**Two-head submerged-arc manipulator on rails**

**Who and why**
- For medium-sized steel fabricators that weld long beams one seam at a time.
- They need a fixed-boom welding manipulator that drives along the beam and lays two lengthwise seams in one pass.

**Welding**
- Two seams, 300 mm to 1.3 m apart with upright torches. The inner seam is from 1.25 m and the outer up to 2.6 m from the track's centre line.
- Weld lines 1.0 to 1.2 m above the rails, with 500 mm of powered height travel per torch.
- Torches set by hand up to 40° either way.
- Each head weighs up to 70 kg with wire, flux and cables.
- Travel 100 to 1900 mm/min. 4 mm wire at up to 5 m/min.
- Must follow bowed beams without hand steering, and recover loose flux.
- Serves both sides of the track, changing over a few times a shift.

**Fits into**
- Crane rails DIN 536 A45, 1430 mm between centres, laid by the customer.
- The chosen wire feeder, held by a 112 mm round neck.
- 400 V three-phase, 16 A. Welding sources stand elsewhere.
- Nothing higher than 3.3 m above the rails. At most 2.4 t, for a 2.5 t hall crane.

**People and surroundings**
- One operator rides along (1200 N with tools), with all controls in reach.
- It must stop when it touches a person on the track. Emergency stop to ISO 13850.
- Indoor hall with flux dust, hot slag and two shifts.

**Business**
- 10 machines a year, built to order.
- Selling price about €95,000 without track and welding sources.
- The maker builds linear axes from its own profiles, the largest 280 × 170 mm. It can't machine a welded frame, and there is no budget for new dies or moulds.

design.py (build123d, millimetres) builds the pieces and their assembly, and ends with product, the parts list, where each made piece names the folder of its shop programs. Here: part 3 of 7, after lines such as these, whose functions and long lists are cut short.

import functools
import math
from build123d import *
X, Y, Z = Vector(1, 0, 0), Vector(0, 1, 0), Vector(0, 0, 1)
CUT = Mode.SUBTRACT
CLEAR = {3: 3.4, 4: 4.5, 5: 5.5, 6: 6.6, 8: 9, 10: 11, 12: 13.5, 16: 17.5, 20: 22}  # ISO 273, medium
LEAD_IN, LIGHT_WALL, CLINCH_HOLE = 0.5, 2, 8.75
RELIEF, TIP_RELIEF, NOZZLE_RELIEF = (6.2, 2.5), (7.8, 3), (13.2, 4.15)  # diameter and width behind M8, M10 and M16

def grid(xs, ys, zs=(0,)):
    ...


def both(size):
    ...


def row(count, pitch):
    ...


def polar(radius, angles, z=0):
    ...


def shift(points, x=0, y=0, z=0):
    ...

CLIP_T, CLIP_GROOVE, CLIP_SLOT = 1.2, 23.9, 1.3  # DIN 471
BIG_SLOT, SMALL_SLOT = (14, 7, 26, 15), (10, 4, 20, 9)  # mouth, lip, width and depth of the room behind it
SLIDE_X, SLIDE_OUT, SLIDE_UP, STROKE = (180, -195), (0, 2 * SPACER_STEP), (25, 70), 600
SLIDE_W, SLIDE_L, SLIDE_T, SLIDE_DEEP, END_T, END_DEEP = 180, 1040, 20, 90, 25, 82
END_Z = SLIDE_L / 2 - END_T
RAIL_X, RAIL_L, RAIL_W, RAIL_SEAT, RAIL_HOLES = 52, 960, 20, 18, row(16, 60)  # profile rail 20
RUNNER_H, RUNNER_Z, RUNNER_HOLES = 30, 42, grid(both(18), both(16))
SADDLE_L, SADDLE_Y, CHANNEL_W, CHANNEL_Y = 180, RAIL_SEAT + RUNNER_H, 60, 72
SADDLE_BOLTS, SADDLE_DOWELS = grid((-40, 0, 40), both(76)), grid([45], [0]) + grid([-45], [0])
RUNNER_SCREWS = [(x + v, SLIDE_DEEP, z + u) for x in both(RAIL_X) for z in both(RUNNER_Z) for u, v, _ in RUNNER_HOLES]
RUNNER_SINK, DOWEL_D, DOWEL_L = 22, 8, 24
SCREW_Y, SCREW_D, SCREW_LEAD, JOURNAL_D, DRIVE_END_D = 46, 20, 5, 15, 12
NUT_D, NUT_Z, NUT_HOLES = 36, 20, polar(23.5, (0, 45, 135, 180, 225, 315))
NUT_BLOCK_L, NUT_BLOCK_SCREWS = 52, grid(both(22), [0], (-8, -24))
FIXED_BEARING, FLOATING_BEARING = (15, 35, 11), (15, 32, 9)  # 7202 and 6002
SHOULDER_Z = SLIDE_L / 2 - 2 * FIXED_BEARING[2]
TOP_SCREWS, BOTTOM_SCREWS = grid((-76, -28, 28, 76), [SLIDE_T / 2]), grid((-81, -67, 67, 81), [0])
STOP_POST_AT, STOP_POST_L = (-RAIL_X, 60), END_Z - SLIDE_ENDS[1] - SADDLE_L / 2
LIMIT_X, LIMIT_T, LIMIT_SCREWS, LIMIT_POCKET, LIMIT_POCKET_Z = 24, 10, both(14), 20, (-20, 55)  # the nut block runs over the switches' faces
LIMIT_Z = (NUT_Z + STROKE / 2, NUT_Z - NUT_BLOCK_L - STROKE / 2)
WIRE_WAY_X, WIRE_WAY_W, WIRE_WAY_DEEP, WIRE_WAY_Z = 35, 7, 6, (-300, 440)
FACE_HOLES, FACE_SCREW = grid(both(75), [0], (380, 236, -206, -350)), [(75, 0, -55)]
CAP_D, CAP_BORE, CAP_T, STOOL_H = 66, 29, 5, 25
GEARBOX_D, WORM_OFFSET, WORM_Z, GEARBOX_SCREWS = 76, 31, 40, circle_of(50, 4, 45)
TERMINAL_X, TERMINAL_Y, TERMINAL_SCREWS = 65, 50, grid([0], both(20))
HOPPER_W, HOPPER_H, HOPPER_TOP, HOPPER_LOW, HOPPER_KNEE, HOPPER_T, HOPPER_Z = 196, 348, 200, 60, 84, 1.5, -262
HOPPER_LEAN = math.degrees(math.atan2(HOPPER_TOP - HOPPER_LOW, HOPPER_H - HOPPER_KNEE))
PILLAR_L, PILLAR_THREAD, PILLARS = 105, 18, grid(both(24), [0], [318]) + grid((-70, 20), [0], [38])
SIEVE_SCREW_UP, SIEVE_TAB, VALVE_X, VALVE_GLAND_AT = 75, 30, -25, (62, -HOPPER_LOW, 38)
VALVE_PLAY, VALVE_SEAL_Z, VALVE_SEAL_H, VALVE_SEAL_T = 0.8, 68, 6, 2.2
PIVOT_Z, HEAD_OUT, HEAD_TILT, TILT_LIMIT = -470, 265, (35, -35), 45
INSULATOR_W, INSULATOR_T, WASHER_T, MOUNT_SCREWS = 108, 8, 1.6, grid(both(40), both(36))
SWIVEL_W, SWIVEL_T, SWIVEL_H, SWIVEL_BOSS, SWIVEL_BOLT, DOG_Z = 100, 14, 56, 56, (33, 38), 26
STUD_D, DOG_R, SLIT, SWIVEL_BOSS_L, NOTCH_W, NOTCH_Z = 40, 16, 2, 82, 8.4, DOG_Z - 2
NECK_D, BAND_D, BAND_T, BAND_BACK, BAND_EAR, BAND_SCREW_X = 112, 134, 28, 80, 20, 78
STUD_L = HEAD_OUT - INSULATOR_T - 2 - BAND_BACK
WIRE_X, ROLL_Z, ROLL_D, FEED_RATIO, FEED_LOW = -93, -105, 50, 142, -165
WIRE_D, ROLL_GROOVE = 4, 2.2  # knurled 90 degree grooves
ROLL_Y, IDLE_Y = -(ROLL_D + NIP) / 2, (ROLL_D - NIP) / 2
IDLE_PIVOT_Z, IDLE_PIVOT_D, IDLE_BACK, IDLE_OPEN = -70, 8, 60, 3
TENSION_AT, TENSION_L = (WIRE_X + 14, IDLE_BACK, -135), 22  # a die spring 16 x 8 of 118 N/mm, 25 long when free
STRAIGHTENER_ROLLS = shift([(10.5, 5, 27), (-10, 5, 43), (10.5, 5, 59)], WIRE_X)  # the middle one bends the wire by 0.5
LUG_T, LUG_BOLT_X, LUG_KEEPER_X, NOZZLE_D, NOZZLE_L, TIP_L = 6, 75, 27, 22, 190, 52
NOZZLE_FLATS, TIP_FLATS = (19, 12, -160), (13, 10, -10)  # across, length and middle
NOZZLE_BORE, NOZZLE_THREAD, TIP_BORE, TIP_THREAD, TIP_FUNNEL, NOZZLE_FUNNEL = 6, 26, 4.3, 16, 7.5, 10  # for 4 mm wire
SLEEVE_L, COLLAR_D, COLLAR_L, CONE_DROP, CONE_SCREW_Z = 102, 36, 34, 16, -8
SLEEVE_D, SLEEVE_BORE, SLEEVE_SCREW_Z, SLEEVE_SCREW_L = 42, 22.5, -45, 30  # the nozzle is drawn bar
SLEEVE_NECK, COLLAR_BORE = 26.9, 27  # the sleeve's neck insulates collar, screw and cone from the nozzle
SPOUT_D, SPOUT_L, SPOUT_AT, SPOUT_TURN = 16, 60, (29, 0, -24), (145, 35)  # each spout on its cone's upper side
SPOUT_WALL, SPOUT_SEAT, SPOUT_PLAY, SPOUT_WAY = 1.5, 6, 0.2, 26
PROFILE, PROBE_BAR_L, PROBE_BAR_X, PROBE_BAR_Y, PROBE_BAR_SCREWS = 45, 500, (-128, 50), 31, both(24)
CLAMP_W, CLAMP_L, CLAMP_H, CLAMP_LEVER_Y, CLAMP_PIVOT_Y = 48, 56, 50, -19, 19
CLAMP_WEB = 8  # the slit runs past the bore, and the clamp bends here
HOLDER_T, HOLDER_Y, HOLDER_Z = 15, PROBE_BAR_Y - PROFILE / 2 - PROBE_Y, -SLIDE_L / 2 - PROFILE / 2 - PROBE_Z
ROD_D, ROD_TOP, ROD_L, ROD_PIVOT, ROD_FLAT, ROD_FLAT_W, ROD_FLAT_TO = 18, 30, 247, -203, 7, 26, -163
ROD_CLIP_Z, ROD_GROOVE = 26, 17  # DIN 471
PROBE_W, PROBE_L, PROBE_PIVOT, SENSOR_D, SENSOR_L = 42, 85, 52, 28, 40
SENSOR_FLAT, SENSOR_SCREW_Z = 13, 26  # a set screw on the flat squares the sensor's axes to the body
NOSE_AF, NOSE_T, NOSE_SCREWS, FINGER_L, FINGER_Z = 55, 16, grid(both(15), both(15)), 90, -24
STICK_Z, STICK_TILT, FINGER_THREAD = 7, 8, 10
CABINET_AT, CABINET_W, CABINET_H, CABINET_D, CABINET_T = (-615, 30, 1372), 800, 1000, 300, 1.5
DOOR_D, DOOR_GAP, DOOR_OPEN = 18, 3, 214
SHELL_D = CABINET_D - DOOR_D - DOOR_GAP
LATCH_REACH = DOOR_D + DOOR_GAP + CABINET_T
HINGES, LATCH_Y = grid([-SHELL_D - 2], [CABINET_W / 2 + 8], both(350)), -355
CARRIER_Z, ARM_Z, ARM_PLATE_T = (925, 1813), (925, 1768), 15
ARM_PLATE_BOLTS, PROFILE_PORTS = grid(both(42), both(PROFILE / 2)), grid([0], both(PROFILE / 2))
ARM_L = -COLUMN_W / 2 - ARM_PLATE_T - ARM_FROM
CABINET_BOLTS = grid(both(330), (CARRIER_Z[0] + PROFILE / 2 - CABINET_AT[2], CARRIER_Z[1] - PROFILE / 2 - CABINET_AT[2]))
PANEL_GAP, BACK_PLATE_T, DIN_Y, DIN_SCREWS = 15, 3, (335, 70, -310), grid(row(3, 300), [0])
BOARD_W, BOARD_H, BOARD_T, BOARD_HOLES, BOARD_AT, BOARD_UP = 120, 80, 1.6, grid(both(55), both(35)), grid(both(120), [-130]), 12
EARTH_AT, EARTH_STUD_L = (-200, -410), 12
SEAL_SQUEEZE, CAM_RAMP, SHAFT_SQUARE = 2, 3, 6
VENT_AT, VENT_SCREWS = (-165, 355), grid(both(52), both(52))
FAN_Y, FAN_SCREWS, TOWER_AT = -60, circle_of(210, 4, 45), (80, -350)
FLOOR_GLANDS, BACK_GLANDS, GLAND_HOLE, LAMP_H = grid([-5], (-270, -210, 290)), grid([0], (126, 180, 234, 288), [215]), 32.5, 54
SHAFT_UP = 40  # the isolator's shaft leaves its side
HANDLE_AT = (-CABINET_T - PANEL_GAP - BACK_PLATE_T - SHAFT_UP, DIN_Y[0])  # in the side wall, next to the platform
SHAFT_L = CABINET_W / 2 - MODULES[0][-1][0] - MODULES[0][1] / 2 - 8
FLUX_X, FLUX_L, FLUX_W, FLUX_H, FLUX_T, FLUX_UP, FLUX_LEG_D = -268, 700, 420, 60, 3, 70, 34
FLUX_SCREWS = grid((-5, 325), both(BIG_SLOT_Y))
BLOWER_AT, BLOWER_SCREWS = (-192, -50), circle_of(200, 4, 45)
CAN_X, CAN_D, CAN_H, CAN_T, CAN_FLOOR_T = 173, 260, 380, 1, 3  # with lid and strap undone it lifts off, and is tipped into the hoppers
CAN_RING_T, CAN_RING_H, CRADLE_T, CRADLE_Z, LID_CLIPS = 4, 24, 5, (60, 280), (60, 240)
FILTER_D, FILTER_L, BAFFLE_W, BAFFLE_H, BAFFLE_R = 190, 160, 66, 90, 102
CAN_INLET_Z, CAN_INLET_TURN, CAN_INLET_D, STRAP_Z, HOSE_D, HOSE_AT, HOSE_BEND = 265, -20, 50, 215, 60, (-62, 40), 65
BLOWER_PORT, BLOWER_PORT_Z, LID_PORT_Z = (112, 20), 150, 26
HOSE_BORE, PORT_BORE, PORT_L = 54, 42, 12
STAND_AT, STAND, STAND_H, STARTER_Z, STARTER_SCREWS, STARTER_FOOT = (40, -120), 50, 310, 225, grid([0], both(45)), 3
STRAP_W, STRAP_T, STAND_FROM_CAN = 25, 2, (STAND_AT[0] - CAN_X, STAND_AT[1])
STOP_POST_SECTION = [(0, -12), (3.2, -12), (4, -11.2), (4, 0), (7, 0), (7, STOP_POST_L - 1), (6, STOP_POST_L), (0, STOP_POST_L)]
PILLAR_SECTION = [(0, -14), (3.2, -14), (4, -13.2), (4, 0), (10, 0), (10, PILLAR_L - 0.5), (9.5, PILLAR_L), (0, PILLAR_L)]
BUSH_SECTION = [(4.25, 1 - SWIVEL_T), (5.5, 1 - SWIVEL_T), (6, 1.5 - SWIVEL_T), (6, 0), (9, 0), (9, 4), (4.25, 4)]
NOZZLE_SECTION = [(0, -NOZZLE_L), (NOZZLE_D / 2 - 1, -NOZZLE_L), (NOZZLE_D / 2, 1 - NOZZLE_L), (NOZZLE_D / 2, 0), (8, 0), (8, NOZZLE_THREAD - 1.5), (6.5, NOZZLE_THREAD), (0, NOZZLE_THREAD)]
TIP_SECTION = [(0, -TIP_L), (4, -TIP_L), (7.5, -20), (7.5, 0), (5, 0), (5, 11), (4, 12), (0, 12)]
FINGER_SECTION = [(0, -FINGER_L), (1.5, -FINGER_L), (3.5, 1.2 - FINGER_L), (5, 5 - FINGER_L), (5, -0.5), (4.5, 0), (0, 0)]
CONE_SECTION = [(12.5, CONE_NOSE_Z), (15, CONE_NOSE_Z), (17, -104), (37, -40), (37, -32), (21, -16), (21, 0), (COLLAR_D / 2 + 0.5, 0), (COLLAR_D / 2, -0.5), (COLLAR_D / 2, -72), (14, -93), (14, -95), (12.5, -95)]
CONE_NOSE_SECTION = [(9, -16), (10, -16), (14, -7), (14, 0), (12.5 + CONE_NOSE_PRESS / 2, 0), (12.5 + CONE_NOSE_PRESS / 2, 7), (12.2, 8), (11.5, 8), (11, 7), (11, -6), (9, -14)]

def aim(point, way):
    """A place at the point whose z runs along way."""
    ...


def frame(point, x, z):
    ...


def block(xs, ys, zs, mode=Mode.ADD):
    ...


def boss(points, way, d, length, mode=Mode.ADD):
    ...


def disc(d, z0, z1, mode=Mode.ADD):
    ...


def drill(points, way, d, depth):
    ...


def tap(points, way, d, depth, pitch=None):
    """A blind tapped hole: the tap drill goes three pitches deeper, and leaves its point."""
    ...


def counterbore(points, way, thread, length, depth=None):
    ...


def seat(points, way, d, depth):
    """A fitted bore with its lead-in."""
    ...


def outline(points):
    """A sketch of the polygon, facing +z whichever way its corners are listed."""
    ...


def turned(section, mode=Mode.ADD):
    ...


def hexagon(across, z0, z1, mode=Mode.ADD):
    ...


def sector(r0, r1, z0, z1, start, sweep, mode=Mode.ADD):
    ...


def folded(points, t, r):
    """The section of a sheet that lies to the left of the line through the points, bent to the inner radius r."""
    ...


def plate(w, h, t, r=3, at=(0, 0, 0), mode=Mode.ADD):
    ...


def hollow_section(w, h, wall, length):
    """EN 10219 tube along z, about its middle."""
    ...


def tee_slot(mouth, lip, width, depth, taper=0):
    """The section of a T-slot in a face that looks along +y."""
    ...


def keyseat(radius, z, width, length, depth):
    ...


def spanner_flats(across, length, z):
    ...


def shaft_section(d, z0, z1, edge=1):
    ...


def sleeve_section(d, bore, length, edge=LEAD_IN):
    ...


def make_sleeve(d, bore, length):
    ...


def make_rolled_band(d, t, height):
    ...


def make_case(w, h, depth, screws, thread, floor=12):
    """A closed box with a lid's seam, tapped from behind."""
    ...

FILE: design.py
# ---- Slides

def make_slide_plate():
    with BuildPart() as part:
        block(both(SLIDE_W / 2), (0, SLIDE_T), (-SLIDE_L / 2, END_Z))
        for x in both(RAIL_X):  # the rails' seats
            block((x - RAIL_W / 2 - 0.05, x + RAIL_W / 2 + 0.05), (RAIL_SEAT, SLIDE_T), both(SLIDE_L / 2), CUT)
        with BuildSketch(Plane.XZ.offset(-SLIDE_T)):  # way for the switches' leads
            with Locations((WIRE_WAY_X, sum(WIRE_WAY_Z) / 2)):
                SlotCenterToCenter(WIRE_WAY_Z[1] - WIRE_WAY_Z[0], WIRE_WAY_W, rotation=90)
        extrude(amount=WIRE_WAY_DEEP, mode=CUT)
        with BuildSketch(Plane.XZ.offset(-SLIDE_T)):
            with Locations(*[(LIMIT_X, z + sum(LIMIT_POCKET_Z) / 2) for z in LIMIT_Z]):
                SlotCenterToCenter(LIMIT_POCKET_Z[1] - LIMIT_POCKET_Z[0], LIMIT_POCKET, rotation=90)
        extrude(amount=LIMIT_T, mode=CUT)
        tap(FACE_HOLES + FACE_SCREW, Y, 8, 12)
        drill(grid(both(RAIL_X), [0], RAIL_HOLES), Y, 5, SLIDE_T)
        drill([(x, 0, PIVOT_Z + z) for x, z, _ in MOUNT_SCREWS] + shift(PILLARS, z=HOPPER_Z), Y, 8, SLIDE_T)
        drill([(LIMIT_X, 0, z + up) for z in LIMIT_Z for up in LIMIT_SCREWS], Y, 3, SLIDE_T)
        counterbore(shift(BOTTOM_SCREWS, z=-END_Z - END_T / 2), Y, 6, SLIDE_T)
        tap(shift(TOP_SCREWS, z=END_Z), -Z, 6, 14)
    return part.part


def make_top_plate():
    with BuildPart() as part:
        block(both(SLIDE_W / 2), (0, END_DEEP), (0, END_T))
        seat([(0, SCREW_Y, END_T)], -Z, FIXED_BEARING[1], 2 * FIXED_BEARING[2])
        drill([(0, SCREW_Y, 0)], Z, CAP_BORE, END_T)
        drill(shift(GEARBOX_SCREWS, y=SCREW_Y), Z, CLEAR[5], END_T)
        counterbore(shift(TOP_SCREWS, z=END_T), -Z, 6, END_T)
        for x in both(TERMINAL_X):
            drill(shift(TERMINAL_SCREWS, x, TERMINAL_Y), Z, CLEAR[5], END_T)
            drill([(x, TERMINAL_Y, 0)], Z, 11, END_T)
        drill([(*STOP_POST_AT, 0)], Z, 8, END_T)
    return part.part


def make_bottom_plate():
    with BuildPart() as part:
        block(both(SLIDE_W / 2), (SLIDE_T, END_DEEP), (-END_T, 0))
        seat([(0, SCREW_Y, 0)], -Z, FLOATING_BEARING[1], FLOATING_BEARING[2] + 0.5)
        drill([(0, SCREW_Y, 0)], -Z, 27, END_T)
        tap(shift(BOTTOM_SCREWS, y=SLIDE_T, z=-END_T / 2), Y, 6, 14)
        drill([(*STOP_POST_AT, 0), *grid(PROBE_BAR_SCREWS, [PROBE_BAR_Y])], -Z, 8, END_T)
    return part.part


def make_saddle():
    with BuildPart() as part:
        block(both(SLIDE_W / 2), (SADDLE_Y, SLIDE_DEEP), both(SADDLE_L / 2))
        block(both(CHANNEL_W / 2), (SADDLE_Y, CHANNEL_Y), both(SADDLE_L / 2), CUT)
        counterbore(RUNNER_SCREWS, -Y, 5, SLIDE_DEEP, RUNNER_SINK)
        counterbore(shift(NUT_BLOCK_SCREWS, y=SLIDE_DEEP), -Y, 6, SLIDE_DEEP)
        drill([(x, SLIDE_DEEP, z) for x, z, _ in SADDLE_BOLTS if x == 0], -Y, 8, SLIDE_DEEP)
        tap([(x, SLIDE_DEEP, z) for x, z, _ in SADDLE_BOLTS if x], -Y, 8, 18)
        drill([(x, SLIDE_DEEP, z) for x, z, _ in SADDLE_DOWELS], -Y, DOWEL_D, SLIDE_DEEP)
    return part.part


def make_nut_block():
    with BuildPart() as part:
        block(both(CHANNEL_W / 2 - 0.5), (SLIDE_T + 2, CHANNEL_Y), (NUT_Z - NUT_BLOCK_L, NUT_Z))
        seat([(0, SCREW_Y, NUT_Z)], -Z, NUT_D, NUT_BLOCK_L)
        tap(shift(NUT_HOLES, 0, SCREW_Y, NUT_Z), -Z, 6, 12)
        tap(shift(NUT_BLOCK_SCREWS, y=CHANNEL_Y), -Y, 6, 12)
    return part.part


def rail_section(play):
    w, n, h = RAIL_W / 2 + play, 7.3 + play, 17.5
    half = [(w, 0), (w, 0.45 * h), (n, 0.58 * h), (n, 0.68 * h), (w, 0.8 * h), (w, h + play)]
    return Plane.YZ * outline(half + [(-y, z) for y, z in half[::-1]])


def make_rail():
    with BuildPart() as part:
        extrude(rail_section(0), RAIL_L / 2, both=True)
        with Locations(*grid(RAIL_HOLES, [0], [17.5])):
            CounterBoreHole(3, 4.75, 8.5)
    return part.part


def make_runner():
    with BuildPart() as part:
        block(both(25.25), both(22), (4.6, RUNNER_H))
        block(both(38.75), both(21.3), (4.6, RUNNER_H - 1.3))
        extrude(rail_section(0.03), 40, both=True, mode=CUT)
        drill(shift(RUNNER_HOLES, z=RUNNER_H), -Z, 5, 6)
    return part.part


def make_ball_screw():
    top = SLIDE_L / 2 + CAP_T + STOOL_H
    with BuildPart() as part:
        turned(shaft_section(SCREW_D, -END_Z, SHOULDER_Z, LEAD_IN))
        turned(shaft_section(JOURNAL_D, -END_Z - 13, SLIDE_L / 2 + 10, LEAD_IN))
        turned(shaft_section(DRIVE_END_D - 0.02, 0, top + 45, LEAD_IN))
        keyseat(DRIVE_END_D / 2, top + 22, 4, 32, 2.5)
    return part.part


def make_ball_nut():
    with BuildPart() as part:
        with BuildSketch():
            Circle(29)
            Rectangle(58, 44, mode=Mode.INTERSECT)
        extrude(amount=10)
        disc(NUT_D - 0.03, -41, 0)
        disc(SCREW_D, -41, 10, CUT)
        drill(NUT_HOLES, Z, CLEAR[6], 10)
    return part.part


def make_lock_nut():
    with BuildPart() as part:  # KM2
        turned([(JOURNAL_D / 2, 0), (10.5, 0), (12.5, 1.2), (12.5, 5), (JOURNAL_D / 2, 5)])
        with PolarLocations(12.5, 4):
            Box(4, 4, 10, mode=CUT)
    return part.part


def make_bearing_cap():
    with BuildPart() as part:
        turned(sleeve_section(CAP_D, CAP_BORE, CAP_T))
        drill(GEARBOX_SCREWS, Z, CLEAR[5], CAP_T)
    return part.part


def make_stop_post():
    with BuildPart() as part:
        turned(STOP_POST_SECTION)
        sector(RELIEF[0] / 2, 4, -RELIEF[1], 0, 0, 360, CUT)
    return part.part


def make_limit_switch():
    with BuildPart() as part:
        plate(40, 14, LIMIT_T, 1.5)
        counterbore(grid(LIMIT_SCREWS, [0], [LIMIT_T]), -Z, 3, LIMIT_T)
    return part.part


def make_bellows(length):
    """Open toward the slide plate, from z = 0 up."""
    folds = 2 * round(STROKE / 24)
    with BuildPart() as part:
        for k in range(folds + 1):
            x, y = SLIDE_W / 2 - 1 - 7 * (k % 2), END_DEEP - 1 - 7 * (k % 2)
            with BuildSketch(Plane.XY.offset(length * k / folds)):
                Polygon((x, SLIDE_T + 1), (x, y), (-x, y), (-x, SLIDE_T + 1), (1 - x, SLIDE_T + 1), (1 - x, y - 1), (x - 1, y - 1), (x - 1, SLIDE_T + 1), align=None)
        loft(ruled=True)
    return part.part


def make_terminal_box():
    with BuildPart() as part:
        plate(50, 64, 48, 3)
        boss([(0, 0, 48)], Z, 20, 20)
        drill(TERMINAL_SCREWS, Z, 5, 12)
        disc(11, 0, 20, CUT)
    return part.part


def make_elbow_plug():
    with BuildPart() as part:
        with BuildLine(Plane.XZ):
            FilletPolyline((0, 0), (45, 0), (45, 66), radius=16)
        with BuildSketch(Plane.YZ):
            Circle(11)
        sweep()
        boss([(0, 0, 0)], X, 30, 22)
        boss([(45, 0, 28)], Z, 29, 20)
    return part.part


def hopper_line():
    """The front wall and the floor, from the rim down: y, z."""
    return [(-HOPPER_TOP, HOPPER_H), (-HOPPER_LOW, HOPPER_KNEE), (-HOPPER_LOW, 0), (-HOPPER_T, 0)]


def sieve_place():
    return Pos(0, -HOPPER_LOW, HOPPER_KNEE) * Rot(90 + HOPPER_LEAN, 0, 0) * Pos(0, SIEVE_SCREW_UP, 0)


def make_hopper_back():
    with BuildPart() as part:
        block(both(HOPPER_W / 2 - HOPPER_T), (-HOPPER_T, 0), (0, HOPPER_H))
        drill(PILLARS, -Y, CLEAR[8], HOPPER_T)
    return part.part


def make_hopper_side():
    with BuildPart() as part:
        extrude(Plane.YZ * outline([*hopper_line()[:3], (0, 0), (0, HOPPER_H)]), HOPPER_T)
    return part.part


def make_hopper_front():
    with BuildPart() as part:
        extrude(Plane.YZ * folded(hopper_line(), HOPPER_T, HOPPER_T), HOPPER_W / 2 - HOPPER_T, both=True)
        drill(shift(PILLARS[2:], y=-HOPPER_LOW), Y, CLEAR[8], HOPPER_T)
        drill([VALVE_GLAND_AT], Y, 12.5, HOPPER_T)
        drill([(VALVE_X, -HOPPER_LOW / 2, 0)], Z, SPOUT_D + 2, HOPPER_T)
        with Locations(sieve_place()):
            Hole(CLEAR[8] / 2, 2 * HOPPER_T)
    return part.part


def make_sieve():
    """Holds back slag; its tab lies on the hopper's sloping wall."""
    lean = math.radians(HOPPER_LEAN)
    with BuildPart() as part:
        extrude(Plane.YZ * folded([(103, 0), (0, 0), (45 * math.sin(lean), -45 * math.cos(lean))], HOPPER_T, HOPPER_T), HOPPER_W / 2 - 4, both=True)
        with BuildSketch():
            with Locations(*grid(row(11, 16), [60])):
                SlotOverall(50, 6, rotation=90)
        extrude(amount=-HOPPER_T, mode=CUT)
        with Locations(Rot(90 + HOPPER_LEAN, 0, 0) * Pos(0, -SIEVE_TAB, 0)):
            Hole(CLINCH_HOLE / 2, 2 * HOPPER_T)
    return part.part


def make_clinch_nut():
    with BuildPart() as part:
        turned([(3, -0.9), (4.375, -0.9), (4.375, 0), (5.5, 0), (5.5, 4), (3, 4)])
    return part.part


def make_valve_seal():
    """Round the valve's front and ends; 3 thick when free."""
    side, front, t = HOPPER_W / 2 - HOPPER_T, HOPPER_T - HOPPER_LOW, VALVE_SEAL_T
    with BuildPart() as part:
        block(both(side), (front, -HOPPER_T), (VALVE_SEAL_Z, VALVE_SEAL_Z + VALVE_SEAL_H))
        block(both(side - t), (front + t, 0), (0, HOPPER_KNEE), CUT)
    return part.part


def make_flux_valve():
    seal = make_valve_seal()
    with BuildPart() as part:
        block(both(HOPPER_W / 2 - HOPPER_T - VALVE_PLAY), (HOPPER_T + VALVE_PLAY - HOPPER_LOW, -HOPPER_T), (3.5, HOPPER_KNEE - 2))
        add(seal, mode=CUT)
        boss([(VALVE_X, -HOPPER_LOW / 2, -25)], Z, SPOUT_D, 30)
        for z, x, w, h in ((50, VALVE_X, 20, 20), (HOPPER_KNEE - 2, 0, HOPPER_W - 12, HOPPER_LOW - 8)):
            with BuildSketch(Plane((x, -HOPPER_LOW / 2, z))):
                Rectangle(w, h)
        loft(mode=CUT)
        drill([(VALVE_X, -HOPPER_LOW / 2, -25)], Z, SPOUT_D - 2 * SPOUT_WALL, 76)
        drill(PILLARS[2:], -Y, CLEAR[8], HOPPER_LOW)
        drill([VALVE_GLAND_AT], Y, 12, 14)
    return part.part


def make_pillar():
    with BuildPart() as part:
        turned(PILLAR_SECTION)
        sector(RELIEF[0] / 2, 4, -RELIEF[1], 0, 0, 360, CUT)
        tap([(0, 0, PILLAR_L)], -Z, 8, PILLAR_THREAD)
    return part.part


# ---- Heads

def make_insulator():
    with BuildPart() as part:
        plate(INSULATOR_W, SWIVEL_W, INSULATOR_T)
        drill(MOUNT_SCREWS, Z, 8.5, INSULATOR_T)
    return part.part


def make_insulating_bush():
    with BuildPart() as part:
        turned(BUSH_SECTION)
    return part.part


def make_swivel_block():
    with BuildPart() as part:
        plate(SWIVEL_W, SWIVEL_W, SWIVEL_T, 5)
        plate(SWIVEL_BOSS, SWIVEL_BOSS_L, SWIVEL_H, 4, at=(0, (SWIVEL_W - SWIVEL_BOSS_L) / 2, 0))
        seat([(0, 0, SWIVEL_H)], -Z, STUD_D, SWIVEL_H)
        drill(MOUNT_SCREWS, Z, 12.5, SWIVEL_T)
        drill([(0, *SWIVEL_BOLT)], X, CLEAR[10], SWIVEL_BOSS / 2)
        drill([(0, *SWIVEL_BOLT)], -X, 10, SWIVEL_BOSS / 2)
        drill([(0, 0, DOG_Z)], -Y, 8, 32)
        block(both(SLIT / 2), (0, SWIVEL_W / 2), (0, SWIVEL_H), CUT)
    return part.part


def dog_flat():
    """The floor of the stud's notch, on which the dog screw stops the tilt."""
    limit = math.radians(TILT_LIMIT)
    return round(DOG_R * math.cos(limit) - 3.4 * math.sin(limit), 1)


def make_swivel_stud():
    with BuildPart() as part:
        turned(shaft_section(STUD_D - 0.04, 0, STUD_L))
        block(both(STUD_D / 2), (-STUD_D / 2, -dog_flat()), (NOTCH_Z - NOTCH_W / 2, NOTCH_Z + NOTCH_W / 2), CUT)
    return part.part


def make_band(cap=False):
    """Half a ring round the wire drive's neck; the rear half has a pad for the stud."""
    with BuildPart() as part:
        with BuildSketch() as sketch:
            Circle(BAND_D / 2)
            Rectangle(2 * BAND_SCREW_X + 20, 2 * BAND_EAR)
            if not cap:
                Rectangle(60, 2 * BAND_BACK)
            fillet([v for v in sketch.vertices() if abs(math.hypot(v.X, v.Y) - BAND_D / 2) < 0.01], 8)
            Circle(NECK_D / 2, mode=CUT)
            with Locations((0, 0.5)):
                Rectangle(2 * BAND_D, BAND_D, align=(Align.CENTER, Align.MAX), mode=CUT)
        extrude(amount=BAND_T / 2, both=True)
        drill(grid(both(BAND_SCREW_X), [0]), Y, CLEAR[8] if cap else 8, BAND_EAR)
    return part.part


def make_band_cap():
    return make_band(cap=True)


def make_feed_gearbox():
    with BuildPart() as part:
        with BuildSketch(Plane.XZ):
            with BuildLine():
                Polyline((0, -150), (0, 48), (46, 48), (50, 30), (66, 22), (66, BAND_T / 2 + 0.1), (NECK_D / 2, BAND_T / 2 + 0.1), (NECK_D / 2, -BAND_T / 2 - 0.1), (70, -BAND_T / 2 - 0.1), (70, -26), (58, -30), (54, -110))
                RadiusArc((54, -110), (20, -150), 42)
                Line((20, -150), (0, -150))
            make_face()
        revolve(axis=Axis.Z)
        with BuildSketch(Plane((0, ROLL_Y, ROLL_Z))) as barrel:
            Polygon((-60, 0), (72, 0), (72, 24), (52, 28), (50, 50), (-60, 50), align=None)
            fillet(barrel.vertices().sort_by_distance((50, 50))[0], 16)
        revolve(axis=Axis((0, ROLL_Y, ROLL_Z), X))
        boss(polar(57, (45, 135, 225, 315), 20), Z, 11, 14)
        boss([(10, ROLL_Y, ROLL_Z)], Z - Y * 2, 14, 52)  # oil plug
        drill([Vector(10, ROLL_Y, ROLL_Z) + (Z - Y * 2).normalized() * 47], Z - Y * 2, 7, 6)
        disc(13.1, -135, 48, CUT)
        disc(60, 42, 48, CUT)
        drill([(-60, ROLL_Y, ROLL_Z)], X, 20, 105)
        drill([(-9, ROLL_Y, ROLL_Z)], X, 39, 18)
    return part.part


def make_feed_motor():
    with BuildPart() as part:
        turned([(0, 42), (30, 42), (30, 48), (44, 48), (44, 140), (45.5, 140), (45.5, 186), (39, 186), (39, 184), (0, 184)])
        boss([(0, -49, 150)], Y, 14, 98)  # brush caps
        plate(54, 72, 88, 4, at=(67, 0, 84))  # connection box
        disc(13.1, 42, 184, CUT)
        disc(56, 60, 170, CUT)
    return part.part


def make_feed_rotor():
    with BuildPart() as part:
        disc(13, -134, 192)
        disc(55, 60.1, 169.9)
    return part.part


def roll_section(bore):
    r = ROLL_D / 2
    return [(bore / 2, -8), (r, -8), (r, -ROLL_GROOVE), (r - ROLL_GROOVE, 0), (r, ROLL_GROOVE), (r, 8), (bore / 2, 8)]


def make_drive_roll():
    """With its shaft and worm wheel; z runs from the wire into the gearbox."""
    with BuildPart() as part:
        turned(roll_section(0))
        disc(19.94, 0, 44 - WIRE_X)
        disc(36, -8.95 - WIRE_X, 8.95 - WIRE_X)
        hexagon(22, -18, -8)
    return part.part


def make_idle_roll():
    with BuildPart() as part:
        turned(roll_section(12.06))
    return part.part


def make_feed_plate():
    with BuildPart() as part:
        block((-70, -60), (-68, 62), (FEED_LOW, -42))
        for z, t in ((FEED_LOW, NOZZLE_THREAD - LUG_T), (-56, 14)):
            extrude(Plane.XY.offset(z) * outline([(-70, -68), (WIRE_X - 22, -40), (WIRE_X - 22, 40), (-70, 62)]), t)
        drill([(-70, ROLL_Y, ROLL_Z)], X, 22, 10)
        boss([(WIRE_X, 0, -56)], -Z, 12, 22)  # inlet guide
        drill([(WIRE_X, 0, -42)], -Z, 5, 36)
        drill([(WIRE_X, 0, -42)], -Z, 26, 8)
        boss([(-70, IDLE_Y, IDLE_PIVOT_Z)], -X, IDLE_PIVOT_D - 0.05, 15)  # the idle arm's pivot and its head
        boss([(-85, IDLE_Y, IDLE_PIVOT_Z)], -X, 13, 4)
        x, _, z = TENSION_AT
        block((x - 5, -70), (-6, 6), (z - 10, z + 6))  # the tension screw, its lug and its knob
        boss([(x, 0, z)], Y, 6, IDLE_BACK + TENSION_L)
        boss([(x, IDLE_BACK + TENSION_L, z)], Y, 18, 10)
        drill([(WIRE_X, 0, FEED_LOW)], Z, 16, NOZZLE_THREAD - LUG_T)
        drill([(WIRE_X + LUG_KEEPER_X, 0, FEED_LOW)], Z, 6, 14)
    return part.part


def make_idle_arm():
    """Hangs on its pivot above the idle roll; the spring pushes on its lower end."""
    with BuildPart() as part:
        outer, height = WIRE_X - 18, (TENSION_AT[2] - 7, IDLE_PIVOT_Z + 8)
        block((WIRE_X + 8.1, -70.1), (10, IDLE_BACK), height)
        block((outer, -70.1), (52, IDLE_BACK), height)
        block((outer, WIRE_X - 8.1), (10, IDLE_BACK), (ROLL_Z - 30, ROLL_Z + 30))
        boss([(outer, IDLE_Y, ROLL_Z)], X, 12, 30)
        boss([(outer, 42, ROLL_Z + 18)], -X, 20, 32)  # grip
        boss([(outer - 32, 42, ROLL_Z + 18)], -X, 11, 18)
        drill([(-70, IDLE_Y, IDLE_PIVOT_Z)], -X, IDLE_PIVOT_D, 15)
        drill([TENSION_AT], -Y, 10, IDLE_BACK)
    return part.part


def make_straightener():
    with BuildPart() as part:
        boss([(WIRE_X, 0, -50)], Z, 26, 20)
        plate(30, 40, 100, 4, at=(WIRE_X - 9, 0, -30))
        plate(40, 40, 54, 4, at=(WIRE_X - 4, 0, 16))
        boss([(WIRE_X - 4, 0, 70)], Z, 38, 22)
        block((WIRE_X - 4, WIRE_X + 10), both(22), both(16), CUT)
        block((WIRE_X - 21, WIRE_X + 20), (-22, STRAIGHTENER_ROLLS[0][1]), (16, 70), CUT)  # the rolls' grooves lie in the wire's plane
        drill([(WIRE_X, 0, -50)], Z, 5, 142)
        drill(STRAIGHTENER_ROLLS, Y, 7, 12)
    return part.part


def make_straightener_roll():
    with BuildPart() as part:
        turned([(0, -12), (3.5, -12), (3.5, 0), (9.5, 0), (9.5, 3), (8, 5), (9.5, 7), (9.5, 10), (5, 10), (5, 14), (0, 14)])
    return part.part

def make_current_lug():
    with BuildPart() as part:
        with BuildSketch():
            with Locations((LUG_BOLT_X / 2, 0)):
                SlotCenterToCenter(LUG_BOLT_X, 36)
        extrude(amount=LUG_T)
        disc(16.5, 0, LUG_T, CUT)
        drill([(LUG_BOLT_X, 0, 0)], Z, CLEAR[12], LUG_T)
        drill([(LUG_KEEPER_X, 0, 0)], Z, CLEAR[6], LUG_T)  # its screw keeps the cable's pull off the nozzle's thread
    return part.part


def make_nozzle():
    with BuildPart() as part:
        turned(NOZZLE_SECTION)
        sector(NOZZLE_RELIEF[0] / 2, 8, 0, NOZZLE_RELIEF[1], 0, 360, CUT)
        with Locations((0, 0, NOZZLE_THREAD)):
            CounterSinkHole(NOZZLE_BORE / 2, NOZZLE_FUNNEL / 2, NOZZLE_L + NOZZLE_THREAD, 90)
        tap([(0, 0, -NOZZLE_L)], Z, 10, TIP_THREAD)
        spanner_flats(*NOZZLE_FLATS)
    return part.part


def make_contact_tip():
    with BuildPart() as part:
        turned(TIP_SECTION)
        sector(TIP_RELIEF[0] / 2, 5, 0, TIP_RELIEF[1], 0, 360, CUT)
        top = TIP_SECTION[-1][1]
        with Locations((0, 0, top)):  # the funnel leads the wire's end in
            CounterSinkHole(TIP_BORE / 2, TIP_FUNNEL / 2, top + TIP_L, 90)
        spanner_flats(*TIP_FLATS)
    return part.part


def nozzle_sleeve_section():
    body = sleeve_section(SLEEVE_D, SLEEVE_BORE, SLEEVE_L)
    neck = [(r, z - COLLAR_L) for r, z in sleeve_section(SLEEVE_NECK, SLEEVE_BORE, COLLAR_L)]
    return [*neck[:3], (SLEEVE_NECK / 2, 0), *body[1:-1], neck[-1]]


def make_nozzle_sleeve():
    with BuildPart() as part:
        turned(nozzle_sleeve_section())
        drill([(0, 0, SLEEVE_L + SLEEVE_SCREW_Z)], -X, 8, SLEEVE_D / 2)
    return part.part


def make_sleeve_screw():
    with BuildPart() as part:
        turned(shaft_section(8, -SLEEVE_SCREW_L, 2))
        turned(shaft_section(14, 0, 26, 1.5))
    return part.part


def make_cone_collar():
    with BuildPart() as part:
        turned(sleeve_section(COLLAR_D - 0.06, COLLAR_BORE, COLLAR_L))
        drill([(0, 0, COLLAR_L - CONE_DROP + CONE_SCREW_Z)], -X, 5, COLLAR_D / 2)
    return part.part


def make_flux_cone():
    inward = Vector(-1, 0, -1).normalized()
    with BuildPart() as part:
        turned(CONE_SECTION)
        drill([(0, 0, CONE_SCREW_Z)], -X, 5.2, 25)
        drill([Vector(SPOUT_AT) - inward], inward, SPOUT_D + SPOUT_PLAY, SPOUT_SEAT + 1)
        drill([SPOUT_AT], inward, SPOUT_D - 2 * SPOUT_WALL, SPOUT_WAY)
    return part.part


def make_cone_nose():
    with BuildPart() as part:
        turned(CONE_NOSE_SECTION)
    return part.part


def make_flux_spout():
    return make_rolled_band(SPOUT_D, SPOUT_WALL, SPOUT_L)


# ---- Probes

def profile_section(cells):
    """45 x 45 or 45 x 90, slot 10."""
    centres = grid([0], row(cells, PROFILE))
    with BuildSketch(mode=Mode.PRIVATE) as sketch:
        RectangleRounded(PROFILE, cells * PROFILE, 3)
        faces = [Pos(c) * Rot(0, 0, turn) for c in centres for turn in both(90)] + [Pos(centres[-1]), Pos(centres[0]) * Rot(0, 0, 180)]
        with Locations(*[face * Pos(0, PROFILE / 2) for face in faces]):
            add(tee_slot(*SMALL_SLOT, taper=5), mode=CUT)
        with Locations(*centres):
            Circle(6.8 / 2, mode=CUT)
        if cells > 1:
            RectangleRounded(36, 17, 3, mode=CUT)
    return sketch.sketch


def make_probe_bar(k=0):
    with BuildPart() as part:
        extrude(profile_section(1), PROBE_BAR_L / 2, both=True)
        drill([(0, -PROFILE / 2, x - PROBE_BAR_X[k]) for x in PROBE_BAR_SCREWS], Y, CLEAR[8], PROFILE)
    return part.part


def make_outer_probe_bar():
    return make_probe_bar(1)


def make_profile_cap(cells):
    with BuildPart() as part:
        plate(PROFILE, cells * PROFILE, 4)
        boss(grid([0], row(cells, PROFILE)), -Z, 6.84, 12)
    return part.part


def make_probe_holder():
    side = CLAMP_W / 2
    with BuildPart() as part:
        block((-14, side + HOLDER_T), (HOLDER_Y - HOLDER_T, HOLDER_Y), (-20, HOLDER_Z + 22))
        block((side, side + HOLDER_T), (CLAMP_PIVOT_Y - 15, HOLDER_Y), (-20, HOLDER_Z + 4))
        drill([(0, HOLDER_Y, HOLDER_Z)], -Y, CLEAR[8], HOLDER_T)
        drill([(side, CLAMP_PIVOT_Y, 0)], X, CLEAR[8], HOLDER_T)
    return part.part


def make_rod_clamp():
    with BuildPart() as part:
        plate(CLAMP_W, CLAMP_L, CLAMP_H, 3, at=(0, 0, -CLAMP_H / 2))
        seat([(0, 0, CLAMP_H / 2)], -Z, ROD_D, CLAMP_H)
        drill([(0, CLAMP_LEVER_Y, 0)], -X, CLEAR[8], CLAMP_W / 2)
        drill([(0, CLAMP_LEVER_Y, 0)], X, 8, CLAMP_W / 2)
        tap([(CLAMP_W / 2, CLAMP_PIVOT_Y, 0)], -X, 8, 16)
        block(both(SLIT / 2), (-CLAMP_L / 2, CLAMP_L / 2 - CLAMP_WEB), both(CLAMP_H / 2), CUT)
    return part.part


def make_probe_rod():
    with BuildPart() as part:
        turned(shaft_section(ROD_D - 0.04, ROD_TOP - ROD_L, ROD_TOP))
        with BuildSketch(Plane.YZ.offset(ROD_FLAT), Plane.YZ.offset(-ROD_FLAT - ROD_D)):
            with Locations((0, ROD_FLAT_TO - ROD_L / 2)):
                SlotCenterToCenter(ROD_L, ROD_FLAT_W, rotation=90)
        extrude(amount=ROD_D, mode=CUT)
        drill([(-ROD_D / 2, 0, ROD_PIVOT)], X, CLEAR[6], ROD_D)
        sector(ROD_GROOVE / 2, ROD_D / 2, ROD_CLIP_Z, ROD_CLIP_Z + CLIP_SLOT, 0, 360, CUT)
    return part.part


def make_probe_body():
    with BuildPart() as part:
        plate(PROBE_W, PROBE_W, PROBE_L, 0)
        seat([(0, 0, 0)], Z, SENSOR_D, SENSOR_L)
        disc(10.5, 0, PROBE_L, CUT)
        disc(12, PROBE_L - 12, PROBE_L, CUT)
        tap(NOSE_SCREWS, Z, 3, 9)
        drill([(PROBE_W / 2, 0, PROBE_PIVOT)], -X, 6, PROBE_W / 2)
        drill([(0, 0, SENSOR_SCREW_Z)], -X, 4, PROBE_W / 2)
    return part.part


def make_probe_nose():
    with BuildPart() as part:
        hexagon(NOSE_AF, -NOSE_T, 0)
        disc(17, -NOSE_T, 0, CUT)
        counterbore(shift(NOSE_SCREWS, z=-NOSE_T), Z, 3, NOSE_T)
    return part.part


def make_probe_sensor():
    with BuildPart() as part:
        disc(SENSOR_D - 0.06, 0, SENSOR_L)
        with Locations((0, 0, STICK_Z)):
            Sphere(7.05, mode=CUT)
        disc(10, 0, STICK_Z, CUT)
        block((-SENSOR_D, -SENSOR_FLAT), both(SENSOR_D), (SENSOR_SCREW_Z - 8, SENSOR_L), CUT)
    return part.part


def make_probe_stick():
    with BuildPart() as part:
        with Locations((0, 0, STICK_Z)):
            Sphere(7)
        disc(7, FINGER_Z, STICK_Z)
        disc(4, FINGER_Z - 8, FINGER_Z)
    return part.part


def make_probe_finger():
    with BuildPart() as part:
        turned(FINGER_SECTION)
        tap([(0, 0, 0)], -Z, 4, FINGER_THREAD)
    return part.part


# ---- Cabinet

def make_cabinet_carrier():
    with BuildPart() as part:
        extrude(profile_section(2), CABINET_W / 2 - 4, both=True)
    return part.part


def make_cabinet_arm():
    with BuildPart() as part:
        extrude(profile_section(2), ARM_L)
        drill(PROFILE_PORTS, Z, 8, 24)
        drill(shift(PROFILE_PORTS, z=ARM_L), -Z, 8, 24)
    return part.part


def make_arm_plate():
    with BuildPart() as part:
        plate(112, 2 * PROFILE, ARM_PLATE_T)
        counterbore(PROFILE_PORTS, Z, 8, ARM_PLATE_T)
        drill(ARM_PLATE_BOLTS, Z, CLEAR[8], ARM_PLATE_T)
    return part.part


def make_cabinet_shell():
    half, t = CABINET_W / 2, CABINET_T
    with BuildPart() as part:
        extrude(folded([(-SHELL_D, 22 - half), (-SHELL_D, -half), (0, -half), (0, half), (-SHELL_D, half), (-SHELL_D, half - 22)], t, t), CABINET_H / 2 - t, both=True)
        drill([(0, y, z) for y, z, _ in CABINET_BOLTS], -X, CLEAR[8], t)
        drill(BACK_GLANDS, -X, GLAND_HOLE, t)
        drill([(HANDLE_AT[0], -half, HANDLE_AT[1])], Y, 22.3, t)
        with BuildSketch(Plane.XZ.offset(half)):
            with Locations(VENT_AT):
                RectangleRounded(92, 92, 3)
                with Locations(*VENT_SCREWS):
                    Circle(CLEAR[4] / 2)
        extrude(amount=-t, mode=CUT)
    return part.part


def cabinet_end(lip):
    """Roof or floor, with a lip for the door's seal that turns down or up."""
    front, t = -SHELL_D / 2, CABINET_T
    plate(SHELL_D, CABINET_W, t)
    block((front, front + 5), both(CABINET_W / 2 - 21), (0, t), CUT)
    line = [(front, lip), (front, 0), (0, 0)] if lip > 0 else [(0, t), (front, t), (front, t + lip)]
    extrude(Plane.XZ * folded(line, t, t), CABINET_W / 2 - 23, both=True)


def make_cabinet_roof():
    with BuildPart() as part:
        cabinet_end(-22)
        drill([(0, FAN_Y, 0)], Z, 170, CABINET_T)
        drill(shift(FAN_SCREWS, y=FAN_Y), Z, CLEAR[5], CABINET_T)
        drill([(*TOWER_AT, 0)], Z, 22.3, CABINET_T)
    return part.part


def make_cabinet_floor():
    with BuildPart() as part:
        cabinet_end(22)
        drill(FLOOR_GLANDS, Z, GLAND_HOLE, CABINET_T)
    return part.part


def make_door():
    w, h, t = CABINET_W / 2, CABINET_H / 2, CABINET_T
    with BuildPart() as part:
        extrude(folded([(DOOR_D, w), (0, w), (0, -w), (DOOR_D, -w)], t, t), h - 3.5, both=True)
        extrude(Plane.XZ * folded([(DOOR_D, h), (0, h), (0, -h), (DOOR_D, -h)], t, t), w - 3.5, both=True)
        drill([(0, LATCH_Y, 0)], X, 22.3, t)
    return part.part


def make_door_seal():
    """A foot and a thin lip that leans outward; the latch bends the lip back by SEAL_SQUEEZE."""
    with BuildPart() as part:
        with BuildSketch(Plane.YZ):
            RectangleRounded(CABINET_W - 18, CABINET_H - 18, 16)
            RectangleRounded(CABINET_W - 42, CABINET_H - 42, 4, mode=CUT)
        extrude(amount=2)
        for wall, mode in ((0, Mode.ADD), (1.2, CUT)):
            for x, inset in ((2, 18 + wall), (DOOR_D + DOOR_GAP - CABINET_T, 9 + wall)):
                with BuildSketch(Plane.YZ.offset(x)):
                    RectangleRounded(CABINET_W - 2 * inset, CABINET_H - 2 * inset, 25 - inset)
            loft(ruled=True, mode=mode)
    return part.part


def make_hinge(door):
    """The pin's half on the cabinet or the socket's half on the door."""
    with BuildPart() as part:
        if door:
            disc(14, 0, 40)
            block((-14, -2), (-8, -3), (8, 40))
            disc(8.1, 0, 26, CUT)
        else:
            disc(14, -40, 0)
            block((2, 24), (-8, -3), (-40, -4))
            disc(8, 0, 24)
    return part.part


def make_latch_body():
    with BuildPart() as part:
        turned([(6, -18), (11, -18), (11, 0), (14, 0), (13, 5), (6, 5)])
    return part.part


def make_latch_spindle():
    with BuildPart() as part:
        turned([(0, -LATCH_REACH), (8, -LATCH_REACH), (8, -18.05), (5.95, -18.05), (5.95, 5.05), (9, 5.05), (9, 8), (0, 8)])
        block(both(3), both(16), (8, 22))
    return part.part


def make_latch_cam():
    """Its ramps catch the shell's lip with the seal still free, and draw the door in."""
    half = [(3, 0), (14, -CAM_RAMP), (14, -4)]
    with BuildPart() as part:
        plate(28, 42, 4, 6, at=(0, -12, -LATCH_REACH - 4))
        extrude(Pos(0, 0, -LATCH_REACH) * (Plane.XZ * outline(half + [(-x, z) for x, z in half[::-1]])), 40, both=True, mode=Mode.INTERSECT)
        disc(16, -LATCH_REACH - 4, -LATCH_REACH)
    return part.part


def make_isolator_shaft():
    with BuildPart() as part:
        plate(SHAFT_SQUARE, SHAFT_SQUARE, SHAFT_L + 15, 0, at=(0, 0, -15))
        chamfer(part.edges().group_by(Axis.Z)[-1], 2)
    return part.part


def make_isolator_handle():
    """The funnel finds the shaft as the handle goes on."""
    with BuildPart() as part:
        plate(64, 64, 10, 6)
        disc(48, 10, 20)
        plate(14, 62, 26, 5, at=(0, 0, 10))
        disc(22, -18, 0)
        drill([(-7, 20, 28)], X, 8, 14)  # for a padlock
        plate(SHAFT_SQUARE + 1, SHAFT_SQUARE + 1, 12, 0, at=(0, 0, -18), mode=CUT)
        turned([(0, -18), (9.5, -18), (SHAFT_SQUARE / 2, -12), (0, -12)], CUT)
    return part.part


def make_earth_stud():
    with BuildPart() as part:
        disc(13, 0, 1)
        disc(6, 1, 1 + EARTH_STUD_L)
    return part.part


def make_back_plate():
    with BuildPart() as part:
        plate(CABINET_W - 90, CABINET_H - 90, BACK_PLATE_T)
        drill(CABINET_BOLTS, Z, CLEAR[8], BACK_PLATE_T)
        drill([p for y in DIN_Y for p in shift(DIN_SCREWS, y=y)], Z, CLEAR[5], BACK_PLATE_T)
        drill([p for at in BOARD_AT for p in shift(BOARD_HOLES, *at)], Z, 3, BACK_PLATE_T)
        plate(230, 64, BACK_PLATE_T, 20, at=(-sum(p[1] for p in BACK_GLANDS) / len(BACK_GLANDS), BACK_GLANDS[0][2], 0), mode=CUT)
    return part.part


def make_top_hat_rail():
    half = [(13.5, 0), (13.5, 6.5), (17.5, 6.5), (17.5, 7.5), (12.5, 7.5), (12.5, 1)]  # EN 60715, 35 x 7.5
    with BuildPart() as part:
        extrude(Plane.YZ * outline(half + [(-y, z) for y, z in half[::-1]]), 330, both=True)
        drill(DIN_SCREWS, Z, CLEAR[5], 1)
    return part.part


def make_module(w, h, depth, socket=False):
    """A device that clips on the top-hat rail, with a terminal step above and below."""
    with BuildPart() as part:
        block(both(w / 2), both(h / 2), (4, 0.7 * depth))
        block(both(w / 2), both(h / 2 - 16), (4, depth))
        block(both(w / 2), both(17.5), (6.5, 7.5), CUT)
        block(both(w / 2), both(16), (4, 6.5), CUT)
        drill(grid(row(max(2, int(w / 18)), min(18, w / 2)), both(h / 2 - 8), [0.7 * depth]), -Z, 6, 4)
        if socket:
            block((w / 2 - 15, w / 2), both(SHAFT_SQUARE / 2), (SHAFT_UP - SHAFT_SQUARE / 2, SHAFT_UP + SHAFT_SQUARE / 2), CUT)
    return part.part


def make_tracker_board():
    with BuildPart() as part:
        plate(BOARD_W, BOARD_H, BOARD_T, 0)
        drill(BOARD_HOLES, Z, 3.2, BOARD_T)
    return part.part


def make_standoff(thread, across, height, stud, depth):
    with BuildPart() as part:
        hexagon(across, 0, height)
        disc(thread, -stud, 0)
        disc(thread, height - depth, height, CUT)
    return part.part


def make_vent():
    with BuildPart() as part:
        plate(120, 120, 12, 5)
        for y in row(8, 11):
            block(both(44), (y - 3, y + 3), (0, 12), CUT)
        drill(VENT_SCREWS, Z, 4, 10)
    return part.part


def make_roof_fan():
    with BuildPart() as part:
        turned([(85, 0), (120, 0), (120, 12), (127, 12), (127, 46), (123, 50), (0, 50), (0, 44), (85, 44)])
        with Locations((0, 0, 28)):
            with PolarLocations(105, 3, 45, 135):
                Box(50, 50, 14, mode=CUT)
        drill(FAN_SCREWS, Z, 5, 11)
    return part.part


def make_tower_foot():
    with BuildPart() as part:
        turned([(5, -12), (11, -12), (11, 0), (34, 0), (32, 8), (11, 12), (11, 92), (31, 98), (31, 140), (0, 140), (0, 100), (5, 100)])
    return part.part


def make_tower_lamp(height=LAMP_H):
    with BuildPart() as part:
        turned(shaft_section(62, 0, height, 2))
    return part.part


# ---- Flux recovery unit

def make_flux_tray():
    half = FLUX_W / 2
    with BuildPart() as part:
        extrude(Plane.YZ * folded([(half, -FLUX_H), (half, 0), (-half, 0), (-half, -FLUX_H)], FLUX_T, FLUX_T), FLUX_L / 2, both=True)
        drill(FLUX_SCREWS, -Z, CLEAR[10], FLUX_T)
        drill(shift(BLOWER_SCREWS, *BLOWER_AT), -Z, CLEAR[8], FLUX_T)
    return part.part


def make_tray_leg():
    return make_sleeve(34, CLEAR[10], FLUX_UP)


def make_blower():
    with BuildPart() as part:
        with BuildSketch(Plane.XZ) as sketch:
            Polygon((0, 0), (135, 0), (135, 12), (150, 12), (150, 52), (155, 52), (155, 64), (148, 64), (148, 132), (60, 138), (60, 275), (70, 275), (70, 352), (0, 352), align=None)
            for corner, radius in (((148, 132), 42), ((70, 352), 14), ((150, 12), 12)):
                fillet(sketch.vertices().sort_by_distance(corner)[0], radius)
        revolve(axis=Axis.Z)
        with BuildSketch(Plane.XY.offset(150)):  # the motor's fins
            with PolarLocations(62, 20):
                Rectangle(12, 4)
        extrude(amount=120)
        with BuildSketch(Plane.XY.offset(60)):  # ribs over the side channel
            with PolarLocations(140, 12, 15):
                Rectangle(24, 8)
        extrude(amount=48)
        boss([(*BLOWER_PORT, 110)], Z, HOSE_D + 8, BLOWER_PORT_Z - 110)
        boss([(*BLOWER_PORT, BLOWER_PORT_Z)], Z, HOSE_BORE, PORT_L)
        drill([(*BLOWER_PORT, 90)], Z, PORT_BORE, BLOWER_PORT_Z)
        block((-10, 70), (-99, -50), (145, 225))  # terminal box and inlet
        block((60, 147), (-99, -70), (150, 206))
        boss([(147, -131, 178)], -X, 70, 22)
        drill([(135, -131, 178)], -X, 62, 10)
        drill(BLOWER_SCREWS, Z, 8, 16)
    return part.part


def make_blower_plug():
    with BuildPart() as part:
        turned([(0, 0), (31, 0), (31, 40), (26, 44), (22, 80), (12, 92), (0, 92)])
    return part.part


def make_canister():
    with BuildPart() as part:
        disc(CAN_D, 0, CAN_H)
        disc(CAN_D - 2 * CAN_T, 0, CAN_H, CUT)
        drill([(0, 0, CAN_INLET_Z)], X, CAN_INLET_D, CAN_D)
    return part.part


def make_canister_floor():
    with BuildPart() as part:
        disc(CAN_D + 2 * CAN_RING_T, 0, CAN_FLOOR_T)
    return part.part


def make_inlet_baffle():
    """Takes the jet of flux before the filter; it is open above and below."""
    side = BAFFLE_W / 2
    wall = math.sqrt((CAN_D / 2 - CAN_T) ** 2 - side ** 2)
    with BuildPart() as part:
        extrude(folded([(wall, side), (BAFFLE_R, side), (BAFFLE_R, -side), (wall, -side)], CAN_T, 1.5), BAFFLE_H / 2, both=True)
    return part.part


def make_cradle():
    """Welded round the stand's corner; the strap pulls the canister into it."""
    x, y = STAND_FROM_CAN
    with BuildPart() as part:
        with BuildSketch():
            add(outline([(x - 15, y), (x, y - 20), (x + 75, y - 20), (x + 85, y + 10), (x + 15, y + 75), (x - 15, y + 65)]))
            Circle(CAN_D / 2, mode=CUT)
            with Locations((x, y)):
                RectangleRounded(STAND, STAND, 2 * LIGHT_WALL, mode=CUT)
        extrude(amount=CRADLE_T)
    return part.part


def make_canister_inlet():
    return make_rolled_band(CAN_INLET_D, LIGHT_WALL, 80)


def make_canister_lid():
    """With the filter cartridge under it and the boss for the shaker's handle on top."""
    r = CAN_D / 2
    with BuildPart() as part:
        turned([(0, 0), (r, 0), (r, -16), (r + 14, -16), (r + 14, 8), (r + 4, 18), (24, 24), (20, 46), (0, 46)])
        turned([(FILTER_D / 2 - 4, 0), (FILTER_D / 2, 0), (FILTER_D / 2, -FILTER_L), (0, -FILTER_L), (0, 4 - FILTER_L), (FILTER_D / 2 - 4, 4 - FILTER_L)])
        boss([(*HOSE_AT, 10)], Z, HOSE_D + 8, LID_PORT_Z - 10)
        boss([(*HOSE_AT, LID_PORT_Z)], Z, HOSE_BORE, PORT_L)
        drill([(*HOSE_AT, 0)], Z, PORT_BORE, LID_PORT_Z + PORT_L)
    return part.part


def make_lid_clip():
    """The lever that draws the lid's band tight."""
    r = CAN_D / 2
    with BuildPart() as part:
        extrude(Plane.XZ * outline([(r + 14, 8), (r + 22, 8), (r + 26, -20), (r + 12, -66), (r + 2, -66), (r + 2, -17), (r + 14, -17)]), 18, both=True)
    return part.part


def make_shaker_handle():
    with BuildPart() as part:
        turned([(0, 0), (9, 0), (9, 30), (13, 45), (11, 74), (6, 80), (0, 80)])
    return part.part


def make_strap():
    """Round the canister and the stand."""
    r, corner = CAN_D / 2, 2 * LIGHT_WALL
    posts = [Vector(STAND_FROM_CAN) + Vector(p) * (STAND / 2 - corner) for p in ((-1, 1), (-1, -1), (1, -1))]
    spans = [post.normalized().rotate(Axis.Z, side * math.degrees(math.acos((r - corner) / post.length))) for post, side in zip(posts[::2], both(1))]
    with BuildPart() as part:
        with BuildSketch(mode=Mode.PRIVATE) as core:
            with BuildLine():
                Polyline(spans[0] * (r - corner), *posts, spans[1] * (r - corner))
                ThreePointArc(spans[1] * (r - corner), (0, r - corner), spans[0] * (r - corner))
            make_face()
        with BuildSketch():
            offset(core.sketch, corner + STRAP_T)
        extrude(amount=STRAP_W)
        with Locations(frame(spans[1] * (r + 5) + Z * STRAP_W / 2, spans[1], Z) * Pos(0, -70, 0)):  # buckle and loose end
            Box(10, 44, STRAP_W + 8)
            with Locations((-1, 32, -40)):
                Box(STRAP_T, STRAP_W, 90)
        with BuildSketch():
            offset(core.sketch, corner)
        extrude(amount=STRAP_W, mode=CUT)
    return part.part


def make_starter():
    case = make_case(70, 150, 55, STARTER_SCREWS, 5)
    with BuildPart() as part:
        add(case)
        block(both(40), both(30), (0, STARTER_FOOT), CUT)  # the strap passes between its feet
    return part.part


def hose_ends():
    return Vector(BLOWER_AT[0] + BLOWER_PORT[0], BLOWER_AT[1] + BLOWER_PORT[1], BLOWER_PORT_Z), Vector(CAN_X + HOSE_AT[0], HOSE_AT[1], CAN_FLOOR_T + CAN_H + LID_PORT_Z)


def make_suction_hose():
    """Rises from the blower along z and arches along x on to the lid."""
    span = hose_ends()[1] - hose_ends()[0]
    reach, top = math.hypot(span.X, span.Y), span.Z + HOSE_BEND + PORT_L
    with BuildPart() as part:
        with BuildLine(Plane.XZ) as path:
            FilletPolyline((0, 0), (0, top), (reach, top), (reach, span.Z), radius=HOSE_BEND)
        with BuildSketch():
            Circle(HOSE_D / 2)
        sweep(path=path.wire())
        with Locations(*[aim(path.wire() @ (k / 40), path.wire() % (k / 40)) for k in range(1, 40)]):
            Cylinder(HOSE_D / 2 + 3.5, 6)
        with BuildSketch():
            Circle(HOSE_BORE / 2)
        sweep(path=path.wire(), mode=CUT)
    return part.part


def make_hose_clip():
    with BuildPart() as part:
        disc(HOSE_D + 2, 1, 10)
        boss([(-11, -HOSE_D / 2 - 4, 5.5)], X, 8.5, 22)
        disc(HOSE_D, 0, PORT_L, CUT)
    return part.part


def make_stand():
    with BuildPart() as part:
        hollow_section(STAND, STAND, LIGHT_WALL, STAND_H)
        holes = [(0, 0, STARTER_Z + z - STAND_H / 2) for _, z, _ in STARTER_SCREWS]
        drill(holes, -Y, CLEAR[5], STAND / 2)
        drill(holes, Y, 12, STAND / 2)  # for the key
    return part.part
